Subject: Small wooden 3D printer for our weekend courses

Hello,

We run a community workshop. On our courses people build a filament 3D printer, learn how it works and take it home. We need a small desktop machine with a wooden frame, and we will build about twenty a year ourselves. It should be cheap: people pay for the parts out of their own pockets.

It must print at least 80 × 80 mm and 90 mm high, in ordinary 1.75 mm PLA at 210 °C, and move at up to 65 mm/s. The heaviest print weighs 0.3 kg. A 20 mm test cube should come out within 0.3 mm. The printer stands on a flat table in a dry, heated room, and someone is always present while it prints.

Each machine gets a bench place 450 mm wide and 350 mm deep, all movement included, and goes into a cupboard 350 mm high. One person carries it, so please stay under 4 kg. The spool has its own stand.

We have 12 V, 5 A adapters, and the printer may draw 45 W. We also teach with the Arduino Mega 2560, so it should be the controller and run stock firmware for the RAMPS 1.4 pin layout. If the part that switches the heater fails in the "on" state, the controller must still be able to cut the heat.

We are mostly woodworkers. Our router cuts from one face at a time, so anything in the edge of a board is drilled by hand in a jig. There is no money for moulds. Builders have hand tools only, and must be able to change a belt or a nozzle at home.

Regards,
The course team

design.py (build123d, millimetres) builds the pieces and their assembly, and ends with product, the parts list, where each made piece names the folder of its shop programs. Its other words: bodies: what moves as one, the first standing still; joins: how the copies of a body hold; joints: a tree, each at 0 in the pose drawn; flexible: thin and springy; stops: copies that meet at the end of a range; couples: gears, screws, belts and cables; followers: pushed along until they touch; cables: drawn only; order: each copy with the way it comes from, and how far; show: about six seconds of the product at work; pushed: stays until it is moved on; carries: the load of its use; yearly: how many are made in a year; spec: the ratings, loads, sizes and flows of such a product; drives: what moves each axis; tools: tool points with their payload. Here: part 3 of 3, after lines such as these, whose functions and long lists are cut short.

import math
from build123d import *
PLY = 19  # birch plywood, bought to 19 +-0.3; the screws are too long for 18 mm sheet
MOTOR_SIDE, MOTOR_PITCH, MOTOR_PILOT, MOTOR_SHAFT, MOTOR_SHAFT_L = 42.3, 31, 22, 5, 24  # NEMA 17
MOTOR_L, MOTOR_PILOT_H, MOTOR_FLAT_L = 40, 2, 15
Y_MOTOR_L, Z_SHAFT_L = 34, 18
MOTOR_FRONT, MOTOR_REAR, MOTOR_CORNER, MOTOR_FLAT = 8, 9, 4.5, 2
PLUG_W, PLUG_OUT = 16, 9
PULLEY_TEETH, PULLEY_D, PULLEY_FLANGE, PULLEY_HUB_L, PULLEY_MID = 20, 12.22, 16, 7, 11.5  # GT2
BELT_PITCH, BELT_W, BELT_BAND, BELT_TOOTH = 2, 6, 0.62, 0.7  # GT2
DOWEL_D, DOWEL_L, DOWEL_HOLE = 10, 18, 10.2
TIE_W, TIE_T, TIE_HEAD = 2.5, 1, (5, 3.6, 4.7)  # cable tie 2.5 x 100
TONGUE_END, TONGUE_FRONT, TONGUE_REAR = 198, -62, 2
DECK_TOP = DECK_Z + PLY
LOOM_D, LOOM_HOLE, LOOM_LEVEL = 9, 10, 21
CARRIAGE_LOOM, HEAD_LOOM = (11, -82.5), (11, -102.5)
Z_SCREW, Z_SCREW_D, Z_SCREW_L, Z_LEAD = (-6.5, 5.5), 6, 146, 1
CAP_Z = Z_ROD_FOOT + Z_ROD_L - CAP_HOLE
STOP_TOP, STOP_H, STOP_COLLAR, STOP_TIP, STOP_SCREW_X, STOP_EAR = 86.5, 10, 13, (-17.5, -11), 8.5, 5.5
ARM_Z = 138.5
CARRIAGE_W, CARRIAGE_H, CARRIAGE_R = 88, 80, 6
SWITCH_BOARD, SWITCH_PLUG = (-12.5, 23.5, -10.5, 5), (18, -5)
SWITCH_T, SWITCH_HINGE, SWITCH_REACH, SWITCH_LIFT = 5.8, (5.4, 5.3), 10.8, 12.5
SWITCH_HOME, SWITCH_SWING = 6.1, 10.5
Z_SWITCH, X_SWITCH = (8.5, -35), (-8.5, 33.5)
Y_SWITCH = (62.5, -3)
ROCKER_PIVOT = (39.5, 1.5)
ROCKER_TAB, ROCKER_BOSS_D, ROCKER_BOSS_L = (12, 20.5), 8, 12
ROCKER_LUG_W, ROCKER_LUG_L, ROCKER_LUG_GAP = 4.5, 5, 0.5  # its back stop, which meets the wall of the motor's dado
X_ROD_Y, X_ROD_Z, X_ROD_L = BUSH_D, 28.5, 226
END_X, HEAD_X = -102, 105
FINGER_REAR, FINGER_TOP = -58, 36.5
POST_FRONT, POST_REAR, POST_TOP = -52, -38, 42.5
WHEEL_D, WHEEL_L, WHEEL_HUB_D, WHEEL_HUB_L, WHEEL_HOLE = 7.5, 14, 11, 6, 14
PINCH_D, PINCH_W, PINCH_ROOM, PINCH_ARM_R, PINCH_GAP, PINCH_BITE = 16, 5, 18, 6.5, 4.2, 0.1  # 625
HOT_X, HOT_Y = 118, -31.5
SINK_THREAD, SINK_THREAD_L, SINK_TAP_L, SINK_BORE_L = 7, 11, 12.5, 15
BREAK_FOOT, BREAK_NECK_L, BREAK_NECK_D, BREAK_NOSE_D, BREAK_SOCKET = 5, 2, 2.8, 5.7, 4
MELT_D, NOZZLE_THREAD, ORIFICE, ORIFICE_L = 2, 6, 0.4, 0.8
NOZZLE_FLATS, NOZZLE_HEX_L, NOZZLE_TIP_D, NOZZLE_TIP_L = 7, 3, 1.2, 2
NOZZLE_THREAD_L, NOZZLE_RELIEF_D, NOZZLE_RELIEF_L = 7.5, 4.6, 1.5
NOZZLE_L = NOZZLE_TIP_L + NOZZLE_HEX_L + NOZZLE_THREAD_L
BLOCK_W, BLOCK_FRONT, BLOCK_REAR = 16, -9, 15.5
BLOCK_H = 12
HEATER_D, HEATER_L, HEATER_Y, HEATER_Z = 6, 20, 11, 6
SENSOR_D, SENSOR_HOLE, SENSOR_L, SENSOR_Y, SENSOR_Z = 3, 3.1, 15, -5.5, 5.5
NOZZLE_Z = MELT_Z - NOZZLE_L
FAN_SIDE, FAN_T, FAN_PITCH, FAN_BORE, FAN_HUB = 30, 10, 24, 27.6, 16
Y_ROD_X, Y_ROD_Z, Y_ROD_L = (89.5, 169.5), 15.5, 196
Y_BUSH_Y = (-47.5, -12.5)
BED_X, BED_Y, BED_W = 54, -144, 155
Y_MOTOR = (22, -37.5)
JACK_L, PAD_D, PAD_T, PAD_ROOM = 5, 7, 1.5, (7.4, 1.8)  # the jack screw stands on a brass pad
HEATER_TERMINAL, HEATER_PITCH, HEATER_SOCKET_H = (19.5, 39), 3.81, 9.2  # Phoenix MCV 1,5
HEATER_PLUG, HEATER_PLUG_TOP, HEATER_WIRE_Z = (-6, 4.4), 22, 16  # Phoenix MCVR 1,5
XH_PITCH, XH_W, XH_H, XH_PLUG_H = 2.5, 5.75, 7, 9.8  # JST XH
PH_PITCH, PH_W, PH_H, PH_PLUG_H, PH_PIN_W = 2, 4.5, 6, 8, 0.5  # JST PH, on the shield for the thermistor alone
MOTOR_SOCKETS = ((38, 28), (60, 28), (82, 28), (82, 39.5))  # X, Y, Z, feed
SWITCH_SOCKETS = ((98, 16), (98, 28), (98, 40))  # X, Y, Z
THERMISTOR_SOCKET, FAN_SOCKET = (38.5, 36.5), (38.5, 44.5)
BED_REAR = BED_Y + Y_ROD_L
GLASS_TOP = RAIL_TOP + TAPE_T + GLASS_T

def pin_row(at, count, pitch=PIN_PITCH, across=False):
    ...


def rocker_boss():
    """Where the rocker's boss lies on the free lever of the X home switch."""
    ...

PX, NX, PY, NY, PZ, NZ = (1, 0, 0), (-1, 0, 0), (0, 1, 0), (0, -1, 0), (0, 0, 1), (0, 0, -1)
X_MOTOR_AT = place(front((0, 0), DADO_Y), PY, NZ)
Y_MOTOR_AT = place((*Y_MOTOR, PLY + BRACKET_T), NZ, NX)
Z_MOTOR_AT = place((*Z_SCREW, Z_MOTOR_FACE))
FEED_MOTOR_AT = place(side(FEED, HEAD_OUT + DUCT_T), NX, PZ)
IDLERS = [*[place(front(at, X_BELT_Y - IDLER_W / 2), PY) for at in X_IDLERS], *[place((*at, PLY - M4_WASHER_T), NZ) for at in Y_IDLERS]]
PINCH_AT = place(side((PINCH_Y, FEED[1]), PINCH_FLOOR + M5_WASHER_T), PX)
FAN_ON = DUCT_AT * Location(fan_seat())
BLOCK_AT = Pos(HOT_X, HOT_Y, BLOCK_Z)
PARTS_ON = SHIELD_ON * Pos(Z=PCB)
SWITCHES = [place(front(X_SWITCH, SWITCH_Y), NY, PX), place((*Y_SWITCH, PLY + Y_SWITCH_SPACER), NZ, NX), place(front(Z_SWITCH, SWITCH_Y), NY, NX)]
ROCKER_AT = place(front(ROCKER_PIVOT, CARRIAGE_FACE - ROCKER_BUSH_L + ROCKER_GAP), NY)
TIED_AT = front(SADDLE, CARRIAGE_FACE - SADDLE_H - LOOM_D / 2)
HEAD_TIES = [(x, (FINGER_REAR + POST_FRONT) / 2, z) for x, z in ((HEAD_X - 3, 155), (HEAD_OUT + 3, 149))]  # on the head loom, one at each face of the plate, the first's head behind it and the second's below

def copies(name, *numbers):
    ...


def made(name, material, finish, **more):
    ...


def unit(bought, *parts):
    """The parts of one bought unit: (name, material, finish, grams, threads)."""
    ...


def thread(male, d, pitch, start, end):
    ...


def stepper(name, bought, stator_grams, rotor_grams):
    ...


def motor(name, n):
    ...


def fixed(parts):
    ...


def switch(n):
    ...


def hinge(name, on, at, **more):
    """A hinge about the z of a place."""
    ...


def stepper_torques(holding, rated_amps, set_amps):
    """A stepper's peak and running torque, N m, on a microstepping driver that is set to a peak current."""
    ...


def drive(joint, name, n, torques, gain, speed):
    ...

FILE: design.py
def put(names, way=None, travel=40, **more):
    return {"put": [names] if isinstance(names, str) else names, **({"from": list(way), "travel": travel} if way else {}), **more}


def group(name, *steps):
    return {"group": name, "steps": list(steps)}


def lever_group(n, lever, outward):
    return group(f"lever {n}", put(lever), put(f"Jack screw-{n}", outward), put(f"Jack pad-{n}", -Vector(outward)))


def cable(d, finish, *runs):
    """runs: a body, and points on it."""
    stops = [(body, Vector(p)) for body, *points in runs for p in points]
    ways = [((stops[min(k + 1, len(stops) - 1)][1] - p).normalized() if k + 1 < len(stops) else Vector()) + ((p - stops[k - 1][1]).normalized() if k else Vector()) for k, (_, p) in enumerate(stops)]
    return {"d": d, "finish": finish, "through": [[body, list(p), list(way.normalized())] for (body, p), way in zip(stops, ways)]}


def point(at, *local):
    return tuple((at * Pos(*local)).position)


def lead(d, finish, body, *corners):
    """A lead on one body, laid round its corners in bends of a good three diameters."""
    corners = [Vector(c) for c in corners]
    ways = [(b - a).normalized() for a, b in zip(corners, corners[1:])]
    stops = [(corners[0], ways[0])]
    for corner, into, out in zip(corners[1:], ways, ways[1:]):
        back = 3.2 * d * math.tan(math.radians(into.get_angle(out)) / 2)
        stops += [(corner - into * back, into), (corner + out * back, out)]
    return {"d": d, "finish": finish, "through": [[body, list(p), list(way)] for p, way in [*stops, (corners[-1], ways[-1])]]}


def plugged(at, level, high=XH_PLUG_H):
    """From a plug on the shield straight down to a level."""
    x, y, z = point(PARTS_ON, *at, high)
    return (x, y, z), (x, y, level)


def motor_plug(at, length=MOTOR_L, aside=0):
    """The last corner before a motor's plug, and the plug."""
    return [point(at, aside, -MOTOR_SIDE / 2 - PLUG_OUT - out, MOTOR_REAR / 2 - length) for out in (7, 0)]


def under_deck(hole):
    """From a loom's mouth under the boards, round a quarter circle and up through the deck."""
    (x, y), r = hole, 3 * LOOM_D
    bend = [(x - r + r * math.cos(math.radians(a)), y, LOOM_LEVEL + r - r * math.sin(math.radians(a))) for a in range(90, -1, -15)]
    return [*bend, (x, y, DECK_TOP)]


RED = "#e8402a plastic"
WOOD = "birch plywood"
PULLEY_TURN = 360 / (PULLEY_TEETH * BELT_PITCH)  # degrees a mm
ROCKER_HOME = 0.35  # the head's way from touching the rocker to between the switch's trip and its stop
ROCKER_BACK = -math.degrees(ROCKER_LUG_GAP / (CARRIAGE_H / 2 - ROCKER_PIVOT[1]))  # its lug meets the top of the dado's wall
DRIVER_AMPS, Z_DRIVER_AMPS = 1, 0.8  # an A4988 with its small sink sheds the 1 W of this in still air
LONG_TORQUE, Y_TORQUE, Z_TORQUE = stepper_torques(0.42, 1.7, DRIVER_AMPS), stepper_torques(0.26, 1.3, DRIVER_AMPS), stepper_torques(0.42, 1.7, Z_DRIVER_AMPS)
BELT_GAIN = math.radians(PULLEY_TURN) * 1000  # N for each N m
SCREW_GAIN = 0.19 * 2 * math.pi * 1000 / Z_LEAD  # an oiled M6 thread passes on 19% of the work, and locks itself
FEED_TURN = -40  # degrees that push down the filament for 75 mm of line, 0.4 wide and 0.2 high
X_RANGE = [ROCKER_PIVOT[0] + ROCKER_TAB[0] - HEAD_X - ROCKER_HOME, -CARRIAGE_W / 2 - END_X - PLY - 0.5]
Y_RANGE = [Y_SWITCH[1] + SWITCH_HOME - BED_REAR + PLY, TONGUE_FRONT - BED_Y - PLY - 1]
Z_RANGE = [STOP_TOP + SWITCH_HOME - ARM_Z - Z_SWITCH[1], CAP_Z - ARM_Z - ROCKER_PIVOT[1] - rocker_boss()[1] - ROCKER_BOSS_D / 2 - 0.3]
ON_SHIELD = [*copies("Short header", 1, 2, 3), "Long header-1", "Fuse-1", "Drive fuse-1", "Power terminal-1", "Heater terminal-1", *copies("Motor socket", 1, 2, 3, 4), *copies("Switch socket", 1, 2, 3), "Thermistor socket-1", "Fan socket-1"]
AT_LEVER = ("Lever screw", "Jack screw", "Jack pad", "Belt collar")
SHIELD_HEADERS = [*copies("Shield header", *range(1, 7)), "End header-1"]
CARRIAGE_LOOM_FOOT, HEAD_LOOM_FOOT = under_deck(CARRIAGE_LOOM)[0], under_deck(HEAD_LOOM)[0]
CARRIAGE_LOOM_END, HEAD_LOOM_END = (*TIED_AT[:2], TIED_AT[2] - 4), (160, -65, 122)
X_SWITCH_BRANCH = (23.5, -23, 160.5)
HEAD_SLOT_WAY = [tuple(Vector(a) + (Vector(b) - Vector(a)).normalized() * TIE_W / 2) for a, b in (HEAD_TIES, HEAD_TIES[::-1])]
HEATER_WAY = [(163, -66, 103), (157, -63, 84), (149, -53, 75), (147, -46, 71), (145, -32, 64)]
MOTOR_CORES = list(zip(("black", "green", "red", "blue"), pin_row((0, 0), 4, 2)))
SWITCH_CORES = list(zip(("green", "black", "red"), pin_row((0, 0), 3, 1.2)))
PRINT_Z, PRINT_X, PRINT_Y = Z_RANGE[0] + 0.1, (-45, 30), (-20, 55)
STANDARD = {
    "ISO7045 M3x12": ["Coupler screw"], "ISO7045 M3x20": ["Z motor screw", "Controller screw"], "ISO7045 M3x25": ["Feed motor screw"],
    "ISO7045 M3x30": ["Plate screw"], "ISO7045 M3x35": ["Carriage screw"], "ISO10642 M3x10": ["Y motor screw"], "ISO7380 M4x16": ["Idler screw"], "ISO7380 M5x25": ["Pinch screw"],
    "ISO4026 M3x3": ["Heater screw", "Thermistor screw"], "ISO4026 M3x4": ["Wheel screw"], "ISO4026 M3x5": ["Pulley screw"], "ISO2338 4x16": ["Plate pin"],
    "TAPPING 2.9x9.5": ["Saddle screw"], "TAPPING 2.9x13": ["Switch screw"], "TAPPING 2.9x19": ["Pivot screw", "Y switch screw", "Lever screw", "Bracket screw", "Clip screw"],
    "ISO4032 M3": ["Controller nut"], "ISO4032 M6": ["Z nut"], "ISO10511 M3": ["Coupler nut", "Plate nut"], "ISO10511 M4": ["Idler nut"], "ISO7040 M5": ["Pinch nut"],
    "ISO7089 M3": ["Z motor washer"], "ISO7089 M4": ["Idler washer"], "ISO7089 M5": ["Pinch washer"], f"ROD M6x{Z_SCREW_L}": ["Z screw"],
    "BEARING 624": ["Idler inner ring", "Idler outer ring"], "BEARING 625": ["Pinch inner ring", "Pinch outer ring"]}

product = {
    "name": "Plywood 3D printer",
    "yearly": 20,
    "pieces": {
        **{k: v for name in ("Base plate", "Deck", "Cap", "Carriage front", "Carriage back", "End plate", "Head plate", "Bed rail") for k, v in made(name, "plywood", WOOD).items()},
        **{k: v for name in ("Belt lever right", "Belt lever left", "Belt collar", "Bush clip", "Home rocker", "Z stop") for k, v in made(name, "PETG", RED).items()},
        **{k: v for name in ("X rod", "Y rod", "Z rod") for k, v in made(name, "hardened shaft steel", "ground steel").items()},
        **made("Fan duct", "ABS", RED),  # what lies on a warm motor is ABS
        **made("Y bracket", "ABS", RED),
        **made("Coupler", "ABS", "black plastic"),
        **made("Tape strip", "foam", "#dfe9ee plastic"),
        **made("Rocker bush", "brass C360", "brass"),
        **made("Jack pad", "brass C360", "brass"),
        **made("Feed wheel", "brass C360", "brass"),
        **made("Liner", "PTFE", "white plastic"),
        **made("Heat sink", "aluminium 6061-T6", "aluminium", threads=[thread(False, SINK_THREAD, 1, (0, 0, 0), (0, 0, SINK_TAP_L))]),
        **made("Heat break", "stainless steel 303", "stainless steel", threads=[thread(True, NOZZLE_THREAD, 1, (0, 0, 0), (0, 0, BREAK_FOOT)), thread(True, SINK_THREAD, 1, (0, 0, BREAK_FOOT + BREAK_NECK_L), (0, 0, BREAK_FOOT + BREAK_NECK_L + SINK_THREAD_L))]),
        **made("Nozzle", "brass C360", "brass", threads=[thread(True, NOZZLE_THREAD, 1, (0, 0, NOZZLE_TIP_L + NOZZLE_HEX_L + NOZZLE_RELIEF_L), (0, 0, NOZZLE_L))]),
        **made("Heater block", "aluminium 6061-T6", "aluminium", threads=[thread(False, NOZZLE_THREAD, 1, (0, 0, 0), (0, 0, BLOCK_H))]),
        **made("Shield", "FR4", "#b0222a plastic"),
        **{name: {"bought": size} for size, names in STANDARD.items() for name in names},
        **stepper("Motor", "NEMA stepper motor 17, 42 x 40, D shaft 5, 0.42 N m, 1.7 A", 165, 60),
        **stepper("Z motor", f"NEMA stepper motor 17, 42 x 40, D shaft 5 x {Z_SHAFT_L}, 0.42 N m, 1.7 A", 165, 59),
        **stepper("Y motor", "NEMA stepper motor 17, 42 x 34, D shaft 5, 0.26 N m, 1.3 A", 120, 45),
        **unit("LM8UU linear ball bushing 8 x 15 x 24", ("Linear bush", "bearing steel", "ground steel", 16)),
        **unit("timing pulley GT2, 20 teeth, 6 mm belt, bore 5", ("Pulley", "aluminium 6061", "aluminium", 6, *[thread(False, 3, 0.5, (a * 2.5, b * 2.5, PULLEY_HUB_L / 2), (a * 8, b * 8, PULLEY_HUB_L / 2)) for a, b in ((1, 0), (0, 1))])),
        **{f"{axis} belt {part}": {"bought": f"GT2 timing belt, 6 wide, open, {length} long", "material": "rubber", "finish": "black rubber", "grams": grams, "flexible": True}
           for axis, length, parts in (("X", 330, (2.2, 0.4)), ("Y", 370, (2, 0.8))) for part, grams in zip(("run", "bight"), parts)},
        **unit(f"hexagon socket set screw M3 x {JACK_L}, flat point", ("Jack screw", "steel", "black steel", 0.2, thread(True, 3, -0.5, (0, 0, 0), (0, 0, -JACK_L)))),
        **{k: v for name, n in (("Stop screw", 12), ("Rocker screw", 18), ("Fan screw", 16))
           for k, v in unit(f"thread-forming screw for plastics 3 x {n}, pan head, blunt", (name, "steel", "zinc steel", 0.4 + 0.04 * n, thread(True, 3, -1.3, (0, 0, 0), (0, 0, -n)))).items()},

        **unit("tapping screw 3 x 12, pan head, blunt", ("Hot end screw", "steel", "zinc steel", 0.9, thread(True, 3, -1.1, (0, 0, 0), (0, 0, -12)))),
        **unit("large or penny washer ISO7093 M3, 9 x 0.8, zinc steel", ("Carriage washer", "mild steel", "zinc steel", 0.35)),
        **unit("press-in collet for 4 mm tube, brass sleeve 8 x 4.5, with locking clip", ("Liner collet", "brass", "brass", 1.2)),
        **unit("screw-on cable tie saddle 9.5 x 9.5 x 6.7, nylon", ("Tie saddle", "PA6", "black plastic", 0.4)),
        **{name: {"bought": "cable tie 2.5 x 100, nylon, 80 N", "material": "pa66", "finish": "black plastic", "grams": 0.2, "flexible": True} for name in ("Saddle tie", "Loom tie")},
        **unit("slotted cross dowel M6, 10 x 18", ("Cross dowel", "mild steel S235", "zinc steel", 9.3, thread(False, 6, 1, (-DOWEL_D / 2, 0, DOWEL_L / 2), (DOWEL_D / 2, 0, DOWEL_L / 2)))),
        **unit("furniture connector bolt M6 x 35, 4 mm hex socket, zinc steel", ("Rod bolt", "zinc steel", "zinc steel", 8, thread(True, 6, 1, (0, 0, -35), (0, 0, -5)))),
        **unit("furniture connector bolt M6 x 40, 4 mm hex socket, zinc steel", ("Pressure bolt", "zinc steel", "zinc steel", 8.9, thread(True, 6, 1, (0, 0, -40), (0, 0, -10)))),
        **unit("round spacer M3 x 2, bore 3.2, outside 6, nylon", ("Controller spacer", "PA6", "black plastic", 0.05)),
        **unit("round spacer M3 x 3, bore 3.2, outside 6, nylon", ("Switch spacer", "PA6", "black plastic", 0.07)),
        **unit("round spacer M3 x 8, bore 3.2, outside 6, nylon", ("Y switch spacer", "PA6", "black plastic", 0.2)),
        **unit("float glass 155 x 196 x 4, edges ground", ("Glass", "glass", "clear", 304)),
        **unit("end stop module with lever microswitch, 5 V, normally closed", ("Switch board", "FR4", "#b0222a paint", 1.8), ("Switch case", "pbt", "black plastic", 0.5), ("Switch lever", "stainless steel 301", "stainless steel", 0.1), ("Switch plug", "PA6", "white plastic", 0.6)),
        **unit("fan 30 x 30 x 10 with brushless motor, 12 V 0.8 W, 7 m3/h", ("Fan frame", "pbt, glass-filled", "black plastic", 5.2), ("Fan rotor", "pbt, glass-filled", "dark grey plastic", 3.6)),
        **unit("cartridge heater 6 x 20, 12 V 30 W", ("Heater", "stainless steel 304", "stainless steel", 2.5)),
        **unit("thermistor cartridge 3 x 15, NTC 100 k, 300 C", ("Thermistor", "brass", "brass", 0.8)),
        **unit("Arduino Mega 2560 controller, 5 V 0.5 W", ("Controller board", "FR4", "#dde0e6 paint", 18), ("Controller sockets", "pbt", "black plastic", 13), ("Controller USB socket", "steel", "tin-plated steel", 6)),
        **unit("A4988 stepper driver module 35 V 2 A, with heat sink and sockets", ("Driver sockets", "pbt", "black plastic", 1.6), ("Driver board", "FR4", "#2a6b3c paint", 1.3), ("Driver sink", "aluminium", "aluminium", 0.7)),
        **unit("header strip, 8 pins at 2.54 mm, body 4.3 high, 3 A", ("Shield header", "brass", "black plastic", 0.7)),
        **unit("header strip, 16 pins at 2.54 mm, body 4.3 high, 3 A", ("End header", "brass", "black plastic", 1.4)),
        **unit("header strip, 4 pins at 2.54 mm, 3 A", ("Short header", "brass", "#d9a833 plastic", 0.3)),
        **unit("header strip, 6 pins at 2.54 mm, 3 A", ("Long header", "brass", "#d9a833 plastic", 0.45)),
        **unit("resettable fuse, radial, 16 V 3 A", ("Fuse", "epoxy", "#b9853a plastic", 1.5)),
        **unit("resettable fuse, radial, 16 V 2 A", ("Drive fuse", "epoxy", "#b9853a plastic", 1.3)),
        **unit("pluggable screw terminal, 4 poles at 5.08 mm, 12 A", ("Power terminal", "PA6", "#4f9a6c plastic", 7)),
        **unit("pluggable screw terminal, upright, 2 poles at 3.81 mm, 8 A", ("Heater terminal", "PA6", "black plastic", 2.5)),
        **unit("JST PH socket and plug, 2 poles, 2 A", ("Thermistor socket", "PA6", "white plastic", 0.3)),
        **{k: v for name, n in (("Motor socket", 4), ("Switch socket", 3), ("Fan socket", 2)) for k, v in unit(f"JST XH socket and plug, {n} poles, 3 A", (name, "PA6", "white plastic", 0.2 * n)).items()},
    },
    # Settings are drawn as set, and have no joint: the pressure bolt bends the pinch finger by a few tenths, a jack screw lifts each belt lever by up to 1 mm,
    # and the Z stop slides on its rod while its screw is loose
    "bodies": {
        "base": ["Base plate-1"],
        "carriage": ["Carriage front-1", "Carriage back-1", "Z nut-1", "Rocker bush-1", "Pivot screw-1", "X belt bight-1", "Tie saddle-1", "Saddle screw-1", "Saddle tie-1",
                     *copies("Plate pin", 1, 2), *copies("Plate screw", 1, 2), *copies("Plate nut", 1, 2), *copies("Carriage washer", 5, 6), *copies("Idler washer", 5, 6),
                     *copies("Linear bush", *range(1, 9)), *fixed(motor("Motor", 1)), *fixed(switch(1)), *fixed(switch(3)),
                     *[c for name in ("Carriage washer", "Carriage screw", "Switch spacer", "Switch screw") for c in copies(name, 1, 2, 3, 4)],
                     *[c for name in ("inner ring", "washer", "screw", "nut") for c in copies(f"Idler {name}", 1, 2)]],
        "arm": ["End plate-1", "Head plate-1", "Pressure bolt-1", "Pinch inner ring-1", "Pinch screw-1", "Pinch nut-1", "Hot end screw-1", "Heat sink-1", "Heat break-1", "Nozzle-1", "Liner-1", "Liner collet-1",
                "Heater block-1", "Heater-1", "Thermistor-1", "Heater screw-1", "Thermistor screw-1", "Fan duct-1", "Fan frame-1", "Belt lever right-1", "Belt lever left-1", "X belt run-1",
                *fixed(motor("Motor", 2)), *copies("Loom tie", 3, 4), *copies("Cross dowel", *range(1, 6)), *copies("Rod bolt", 1, 2, 3, 4), *copies("Feed motor screw", 1, 2, 3, 4),
                *[c for name in ("X rod", "Pinch washer", "Fan screw") for c in copies(name, 1, 2)], *[c for name in AT_LEVER for c in copies(name, 1, 3)]],
        "bed": ["Glass-1", "Belt lever right-2", "Belt lever left-2", "Y belt run-1", *[c for name in ("Y rod", "Bed rail", "Tape strip") for c in copies(name, 1, 2)], *[c for name in AT_LEVER for c in copies(name, 2, 4)]],
        "z rotor": ["Z motor rotor-1", "Coupler-1", "Z screw-1", *copies("Coupler screw", 1, 2), *copies("Coupler nut", 1, 2)],
        "x rotor": ["Motor rotor-1", "Pulley-1", *copies("Pulley screw", 1, 3)],
        "y rotor": ["Y motor rotor-1", "Pulley-2", *copies("Pulley screw", 2, 4)],
        "feed": ["Motor rotor-2", "Feed wheel-1", "Wheel screw-1"],
        "pinch roller": ["Pinch outer ring-1"],
        "fan": ["Fan rotor-1"],
        "rocker": ["Home rocker-1", "Rocker screw-1"],
        **{f"idler {n}": [f"Idler outer ring-{n}"] for n in (1, 2, 3, 4)},
        **{f"{axis} switch": [f"Switch lever-{n}"] for n, axis in enumerate("xyz", 1)},
    },
    "joins": [
        *[[rod, plate, "press"] for rod in copies("Z rod", 1, 2) for plate in ("Base plate-1", "Deck-1", "Cap-1")],
        *[[rod, rail, "press"] for rod in copies("Y rod", 1, 2) for rail in copies("Bed rail", 1, 2)],
        *[[rod, plate, "clamp"] for rod in copies("X rod", 1, 2) for plate in ("End plate-1", "Head plate-1")],
        ["Z stop-1", "Z rod-2", "clamp"], ["Coupler-1", "Z motor rotor-1", "clamp"], ["Coupler-1", "Z screw-1", "clamp"],
        *[[pin, plate, "press"] for pin in copies("Plate pin", 1, 2) for plate in ("Carriage front-1", "Carriage back-1")],
        *[[f"Belt collar-{n}", f"{axis} belt run-1", "press"] for n, axis in enumerate("XYXY", 1)],
        ["Liner collet-1", "Heat sink-1", "press"], ["Liner collet-1", "Liner-1", "clamp"],
        *[[f"Bush clip-{n}", f"Linear bush-{n + 8}", "clamp"] for n in (1, 2, 3, 4)],
        *[[f"Tape strip-{n}", other, "glue"] for n in (1, 2) for other in (f"Bed rail-{n}", "Glass-1")],  # double-sided tape; paper shims under it set the glass level with the nozzle's path
        *[[part, "Shield-1", "solder"] for part in (*SHIELD_HEADERS, *copies("Driver sockets", 1, 2, 3, 4), *ON_SHIELD)],
        *[[pins, "Controller sockets-1", "press"] for pins in SHIELD_HEADERS],  # plugged into sprung contacts, and pulled off by hand
    ],
    "joints": [
        {"name": "z", "type": "slide", "on": "base", "moves": "carriage", "at": [0, 0, ARM_Z], "axis": PZ, "range": Z_RANGE},
        {"name": "x", "type": "slide", "on": "carriage", "moves": "arm", "at": [0, X_ROD_Y, ARM_Z], "axis": PX, "range": X_RANGE},
        {"name": "y", "type": "slide", "on": "base", "moves": "bed", "at": [sum(Y_ROD_X) / 2, sum(Y_BUSH_Y) / 2, Y_ROD_Z], "axis": PY, "range": Y_RANGE},
        hinge("feed", "arm", FEED_MOTOR_AT), hinge("fan", "arm", FAN_ON), hinge("pinch roller", "arm", PINCH_AT),
        hinge("z rotor", "base", Z_MOTOR_AT), hinge("x rotor", "carriage", X_MOTOR_AT), hinge("y rotor", "base", Y_MOTOR_AT),
        *[hinge(f"idler {n}", body, at) for n, (body, at) in enumerate(zip(("carriage", "carriage", "base", "base"), IDLERS), 1)],
        hinge("rocker", "carriage", ROCKER_AT, range=[ROCKER_BACK, 1.1]),  # at 0 its weight lays it on the switch's lever
        *[hinge(f"{axis} switch", body, at * Pos(*SWITCH_HINGE, SWITCH_T / 2), range=[0, SWITCH_SWING]) for axis, body, at in zip("xyz", ("carriage", "base", "carriage"), SWITCHES)],
    ],
    "stops": [{"joint": "rocker", "at": ROCKER_BACK, "between": ["Home rocker-1", "Carriage front-1"]}],
    "couples": [
        {"follows": "z rotor", "drive": "z", "ratio": -360 / Z_LEAD, "between": ["Z screw-1", "Z nut-1"]},
        {"follows": "x rotor", "drive": "x", "ratio": PULLEY_TURN, "between": ["Pulley-1", "X belt run-1"], "belt": "X belt bight-1"},
        {"follows": "y rotor", "drive": "y", "ratio": PULLEY_TURN, "between": ["Pulley-2", "Y belt run-1"], "belt": "Y belt bight-1"},
        *[{"follows": f"idler {n}", "drive": axis.lower(), "between": [f"Idler outer ring-{n}", f"{axis} belt run-1"], "friction": True} for n, axis in enumerate("XXYY", 1)],
    ],
    "followers": [
        {"joint": "rocker", "between": ["Home rocker-1", "Head plate-1"], "pushed": True},
        {"joint": "x switch", "between": ["Switch lever-1", "Home rocker-1"], "toward": -1},
        {"joint": "y switch", "between": ["Switch lever-2", "Bed rail-2"], "toward": -1},
        {"joint": "z switch", "between": ["Switch lever-3", "Z stop-1"], "toward": -1},
    ],
    "drives": [
        drive("z", "Z motor", 1, Z_TORQUE, SCREW_GAIN, 4), drive("x", "Motor", 1, LONG_TORQUE, BELT_GAIN, 65),
        drive("y", "Y motor", 1, Y_TORQUE, BELT_GAIN, 65), drive("feed", "Motor", 2, LONG_TORQUE, 1, 380),
        {"joint": "fan", "by": ["Fan frame-1", "Fan rotor-1"], "rated": 0.0003, "peak": 0.0006, "speed": 51000},
    ],
    "tools": [{"on": "Nozzle-1", "at": [HOT_X, HOT_Y, NOZZLE_Z], "payload_kg": 0}, {"on": "Glass-1", "at": [HOT_X, HOT_Y, GLASS_TOP], "payload_kg": 0.3}],
    # Supply: 12 V 5 A from an outside adapter at the power terminal; pulling it stops the machine, which has no stop button and no brakes.
    #   12 V drives, 2 A fuse: four A4988 drivers (set to 1 A peak a coil, Z to 0.8 A; 0.9 A from the rail in all), the fan (0.07 A, always on, behind a 0.2 A fuse),
    #     the shield's regulator and, through a diode, the controller's VIN (0.1 A), so that neither supply feeds back into the USB lead or out of it
    #   12 V heat, 3 A fuse: the heater (2.5 A), through two MOSFETs in series: D10 pulses it, and D12 (PS_ON, active high) lets the firmware cut it off if the first fails shut
    #   5 V, 0.05 A from the shield's regulator: the drivers' logic and the home switches; the thermistor's divider hangs on the controller's own 5 V
    # The shield uses the pins of RAMPS 1.4, with an enable line for each driver, so that stock firmware runs it and rests an idle motor.
    # Z has no switch at the top: its nut runs off the screw's end as the rocker meets the cap, so that the drive cannot crush the X switch.
    # Ties under the deck and on the carriage take the looms' pull. The head loom is squeezed, in its wrap, into the slot behind the pinch finger,
    # under the pressure bolt, and a tie at each face of the plate keeps it from sliding.
    # Carriage loom: X motor (X driver), X home switch (D3), Z home switch (D18). Head loom: feed motor (feed driver), heater, thermistor (A13), fan.
    # In the base: Y motor (Y driver), Z motor (Z driver), Y home switch (D14). Motor leads have four cores of 0.25 mm2, switch leads three; the heater's are 0.75 mm2.
    "cables": [
        cable(LOOM_D, "black plastic", ("base", *under_deck(CARRIAGE_LOOM), (5, -84, 85), (-14, -85, 101), (-42, -78, 111), (-66, -66, 121)),
              ("carriage", (-76, -38, 141), (-66, -26, 158), (-40, -23, 171), (-8, -23, 172), (11, -23, 170), X_SWITCH_BRANCH)),
        cable(LOOM_D, "black plastic", ("carriage", X_SWITCH_BRANCH, TIED_AT, CARRIAGE_LOOM_END)),
        cable(LOOM_D, "black plastic", ("base", *under_deck(HEAD_LOOM), (5, -104, 85), (-14, -103, 99), (-40, -100, 109), (-59, -90, 128)),
              ("carriage", (-54, -62, 155), (-28, -50, 166), (10, -45, 169)), ("arm", (70, -53, 164), HEAD_SLOT_WAY[0])),
        cable(POST_FRONT - FINGER_REAR, "black plastic", ("arm", *HEAD_SLOT_WAY)),
        cable(LOOM_D, "black plastic", ("arm", HEAD_SLOT_WAY[1], (137, -56, 145), (150, -60, 136), HEAD_LOOM_END)),
        lead(2, "black plastic", "base", *plugged(MOTOR_SOCKETS[0], LOOM_LEVEL), CARRIAGE_LOOM_FOOT),
        *[lead(1.2, f"{colour} plastic", "base", *plugged(pin, 19.5), (Y_MOTOR[0] - s, -73 + s / 2, 24), *motor_plug(Y_MOTOR_AT, Y_MOTOR_L, s))
          for (colour, (s, _)), pin in zip(MOTOR_CORES, pin_row(MOTOR_SOCKETS[1], 4, XH_PITCH))],
        *[lead(1.2, f"{colour} plastic", "base", *plugged(pin, 13.5), *motor_plug(Z_MOTOR_AT, aside=-s)) for (colour, (s, _)), pin in zip(MOTOR_CORES, pin_row(MOTOR_SOCKETS[2], 4, XH_PITCH))],
        lead(2, "black plastic", "base", *plugged(MOTOR_SOCKETS[3], 15), (-32, -102, 17), HEAD_LOOM_FOOT),
        lead(2, "red plastic", "base", *plugged(SWITCH_SOCKETS[0], 18), (-36, -82, 19), CARRIAGE_LOOM_FOOT),
        *[lead(1.2, f"{colour} plastic", "base", *plugged(pin, 22.5 + s), (0, -66, 22.5 + s), (46, -69, 31 + s), (46, -22, 29 + s), point(SWITCHES[1], SWITCH_PLUG[0] - 2 * s, SWITCH_PLUG[1] - 5, 1.5))
          for (colour, (s, _)), pin in zip(SWITCH_CORES, pin_row(SWITCH_SOCKETS[1], 3, XH_PITCH, True))],
        lead(2, "red plastic", "base", *plugged(SWITCH_SOCKETS[2], 18), (-27, -76, 17.5), CARRIAGE_LOOM_FOOT),
        lead(1.5, "white silicone", "base", *plugged(THERMISTOR_SOCKET, LOOM_LEVEL, PH_PLUG_H), HEAD_LOOM_FOOT),
        lead(1.5, "black plastic", "base", *plugged(FAN_SOCKET, 18), (-25, -97, 19), HEAD_LOOM_FOOT),
        *[lead(1.6, "red silicone", "base", *[point(PARTS_ON, u + HEATER_PLUG[0] + out, v, HEATER_WIRE_Z) for out in (3, 2 * k - 18.5)], (-3 - 2 * k, 2 * k - 136, 22), (-3 - 2 * k, -114, 21), HEAD_LOOM_FOOT)
          for k, (u, v) in enumerate(pin_row(HEATER_TERMINAL, 2, HEATER_PITCH, True))],
        *[lead(1.2, f"{colour} plastic", "carriage", CARRIAGE_LOOM_END, (34, -27, 136 + s), *motor_plug(X_MOTOR_AT, aside=-s)) for colour, (s, _) in MOTOR_CORES],
        *[cable(1.2, f"{colour} plastic", ("carriage", X_SWITCH_BRANCH, (22, -15, 165 + s), point(SWITCHES[0], SWITCH_PLUG[0] + 4.5, SWITCH_PLUG[1] + 2 * s, 4))) for colour, (s, _) in SWITCH_CORES],
        cable(2, "black plastic", ("carriage", CARRIAGE_LOOM_END, (30, -22, 128), (20, -21, 112), (0, -21, 109), point(SWITCHES[2], *SWITCH_PLUG, SWITCH_T))),
        *[lead(1.2, f"{colour} plastic", "arm", HEAD_LOOM_END, *motor_plug(FEED_MOTOR_AT, aside=s)) for colour, (s, _) in MOTOR_CORES],
        *[cable(1.6, "red silicone", ("arm", HEAD_LOOM_END, *[(x + s, y, z) for x, y, z in HEATER_WAY], *[point(BLOCK_AT, HEATER_L / 2 + out, HEATER_Y + s, HEATER_Z) for out in (5, 0)])) for s in (-1, 1)],
        cable(4.6, RED, ("arm", *HEATER_WAY[1:3])),  # the sleeve over the heater's splices
        cable(6.5, "grey plastic", ("arm", *HEATER_WAY[2:4])),  # the tape that binds the thermistor's lead to the heater's
        cable(1.5, "white silicone", ("arm", HEAD_LOOM_END, *[(x, y - 1.5, z - 1) for x, y, z in HEATER_WAY[:3]], (144, -44, 66), *[point(BLOCK_AT, BLOCK_W / 2 + out, SENSOR_Y, SENSOR_Z) for out in (6, 0)])),
        cable(1.5, "black plastic", ("arm", HEAD_LOOM_END, (168, -60, 108), (173, -56, 97), (166, -53, 90), (154, -50, 95), point(FAN_ON, -FAN_SIDE / 2 + 1, FAN_PITCH / 2 - 4, FAN_T))),
    ],
    # The set screws of the pulleys and the feed wheel go in with thread lock, which is not listed as a join
    # The Y belt is laid round its pulley and idlers on the bench. Each belt's tail is pulled taut, meshed, cut and locked by its collar; the jack screws take up the last tooth.
    "order": [
        put("Base plate-1"),
        put(motor("Z motor", 1), PZ),
        group("coupler", put("Coupler-1"), put(copies("Coupler nut", 1, 2), PX, 15)),
        put("@coupler", PZ), put("Coupler screw-1", NX),
        lever_group(1, "Belt lever right-1", NX), lever_group(2, "Belt lever right-2", PY), lever_group(3, "Belt lever left-1", PX), lever_group(4, "Belt lever left-2", NY),
        group("Y drive", put("Y bracket-1"), put(motor("Y motor", 1), PZ), put(copies("Y motor screw", 1, 2, 3, 4), NZ), put("Pulley-2", NZ), put("Pulley screw-2", PY, 10), put("Pulley screw-4", PX, 10),
              put(copies("Idler washer", 3, 4), NZ), *[put([f"Idler inner ring-{n}", f"Idler outer ring-{n}"], NZ) for n in (3, 4)], put(copies("Idler screw", 3, 4), NZ), put(copies("Idler nut", 3, 4), PZ),
              put("Y belt bight-1", in_place="wound")),
        put("@Y drive", PZ), put(copies("Bracket screw", 1, 2, 3), PZ),
        put(copies("Linear bush", *range(9, 13)), PZ), put(copies("Bush clip", 1, 2, 3, 4), PZ), put(copies("Clip screw", *range(1, 9)), PZ),
        put(copies("Y switch spacer", 1, 2), PZ), put(switch(2), PZ), put(copies("Y switch screw", 1, 2), PZ),
        group("rear rail", put("Bed rail-2"), put(copies("Y rod", 1, 2), NY), put("@lever 2", PY), put("Lever screw-2", PY)),
        put("@rear rail", PY, 170), put("Bed rail-1", NY), put("@lever 4", NY), put("Lever screw-4", NY),
        put("Y belt run-1", in_place="threaded"), put(copies("Belt collar", 2, 4), along="Y belt run-1"),
        group("shield", put("Shield-1"), put(SHIELD_HEADERS, PZ), put(ON_SHIELD, NZ),
              *[put([f"Driver {part}-{n}" for part in ("sockets", "board", "sink")], NZ) for n in (1, 2, 3, 4)]),
        group("deck", put("Deck-1"), put(copies("Controller spacer", 1, 2, 3), NZ), put(["Controller board-1", "Controller sockets-1", "Controller USB socket-1"], NZ),
              put(copies("Controller screw", 1, 2, 3), PZ), put(copies("Controller nut", 1, 2, 3), NZ), put("@shield", NZ)),
        put("@deck", PZ, 60), put(copies("Z motor washer", 1, 2), PZ), put(copies("Z motor screw", 1, 2), PZ), put(copies("Z rod", 1, 2), PZ, 70),
        put("Z stop-1", PZ, 220), put("Stop screw-1", PY),
        group("X motor", put(motor("Motor", 1)), put("Pulley-1", PY), put("Pulley screw-1", NX, 10), put("Pulley screw-3", NZ, 10)),
        group("carriage back", put("Carriage back-1"), put(copies("Idler nut", 1, 2), NY), put(copies("Idler washer", 5, 6), PY), put(copies("Idler washer", 1, 2), PY),
              *[put([f"Idler inner ring-{n}", f"Idler outer ring-{n}"], PY) for n in (1, 2)],
              put(copies("Idler screw", 1, 2), PY), put(copies("Linear bush", 5, 6, 7, 8), NY)),
        group("carriage", put("Carriage front-1"), put(copies("Linear bush", 1, 2, 3, 4), PY), put("Z nut-1", PY), put(copies("Plate pin", 1, 2), PY), put("@carriage back", PY), put(copies("Plate nut", 1, 2), NY),
              put(copies("Carriage washer", *range(1, 7)), PY), put(copies("Plate screw", 1, 2), PY), put("Tie saddle-1", NY), put("Saddle screw-1", NY), put("@X motor", NY, 50),
              put(copies("Carriage screw", 1, 2, 3, 4), PY), put(copies("Switch spacer", 1, 2, 3, 4), NY), put(switch(1), NY), put(switch(3), NY),
              put(copies("Switch screw", 1, 2, 3, 4), NY), put("Rocker bush-1", NY), put("Home rocker-1", NY), put("Pivot screw-1", NY), put("Rocker screw-1", NY)),
        put("@carriage", PZ, 200), put("Z screw-1", PZ, 110), put("Coupler screw-2", NX), put("Cap-1", PZ),
        group("hot end", put("Heater block-1"), put("Heat break-1", PZ), put("Nozzle-1", NZ), put(["Heater-1", "Thermistor-1"], PX), put(["Heater screw-1", "Thermistor screw-1"], NZ), put("Heat sink-1", PZ),
              put("Liner collet-1", PZ), put("Liner-1", PZ, 50)),
        group("duct", put("Fan duct-1"), put(["Fan frame-1", "Fan rotor-1"], Plane(FAN_ON).z_dir), put(copies("Fan screw", 1, 2), Plane(FAN_ON).z_dir)),
        group("feed motor", put(motor("Motor", 2)), put("Feed wheel-1", NX), put("Wheel screw-1", PY, 10)),
        group("head", put("Head plate-1"), put(copies("Cross dowel", 3, 4, 5), PX), put(copies("X rod", 1, 2), NX), put(copies("Rod bolt", 3, 4), PY), put("Pressure bolt-1", NY, 50),
              put("Pinch washer-1", PX), put(["Pinch inner ring-1", "Pinch outer ring-1"], PX), put("Pinch screw-1", PX), put("Pinch washer-2", NX), put("Pinch nut-1", NX),
              put("@hot end", PX), put("@duct", PX), put("@feed motor", path=[[2.3, 0, 0], [0, 0.5, 0], [40, 0, 0]]),
              put(copies("Feed motor screw", 1, 2, 3, 4), NX), put("Hot end screw-1", NX), put("@lever 3", PX), put("Lever screw-3", PX)),
        put("@head", PX, 220),
        group("end plate", put("End plate-1"), put(copies("Cross dowel", 1, 2), NX), put("@lever 1", NX), put("Lever screw-1", NX)),
        put("@end plate", NX), put(copies("Rod bolt", 1, 2), PY), put(["X belt run-1", "X belt bight-1"], in_place="threaded"), put(copies("Belt collar", 1, 3), along="X belt run-1"),
        put(["Saddle tie-1", *copies("Loom tie", 1, 2, 3, 4)], in_place="tied"),
        put(copies("Tape strip", 1, 2), PZ, 5), put("Glass-1", path=[[0, 0, 5], [160, 0, 0]]),
    ],
    "show": [
        {"move": {"x": PRINT_X[0], "y": PRINT_Y[0], "z": PRINT_Z, "fan": 1000}, "seconds": 1},
        *[{"move": {"x": PRINT_X[a], "y": PRINT_Y[b], "feed": FEED_TURN * k, "pinch roller": FEED_TURN * k * WHEEL_D / PINCH_D, "fan": 1000 * (k + 1)}, "seconds": 0.9, "steady": True} for k, (a, b) in enumerate(((1, 0), (1, 1), (0, 1), (0, 0)), 1)],
        {"move": {"x": 0, "y": 0, "z": 70, "fan": 6500}, "seconds": 1.6},
    ],
    "carries": [{"on": ["Glass-1"], "newtons": 3}],
    "spec": {
        "grams": 3250,
        "volts": 12, "watts": 45, "hot": {"Heater-1": 210},
        "mates": [["Carriage front-1", "NEMA 17"], ["Head plate-1", "NEMA 17"], ["Deck-1", "NEMA 17"], ["Y bracket-1", "NEMA 17"]],
    },
}
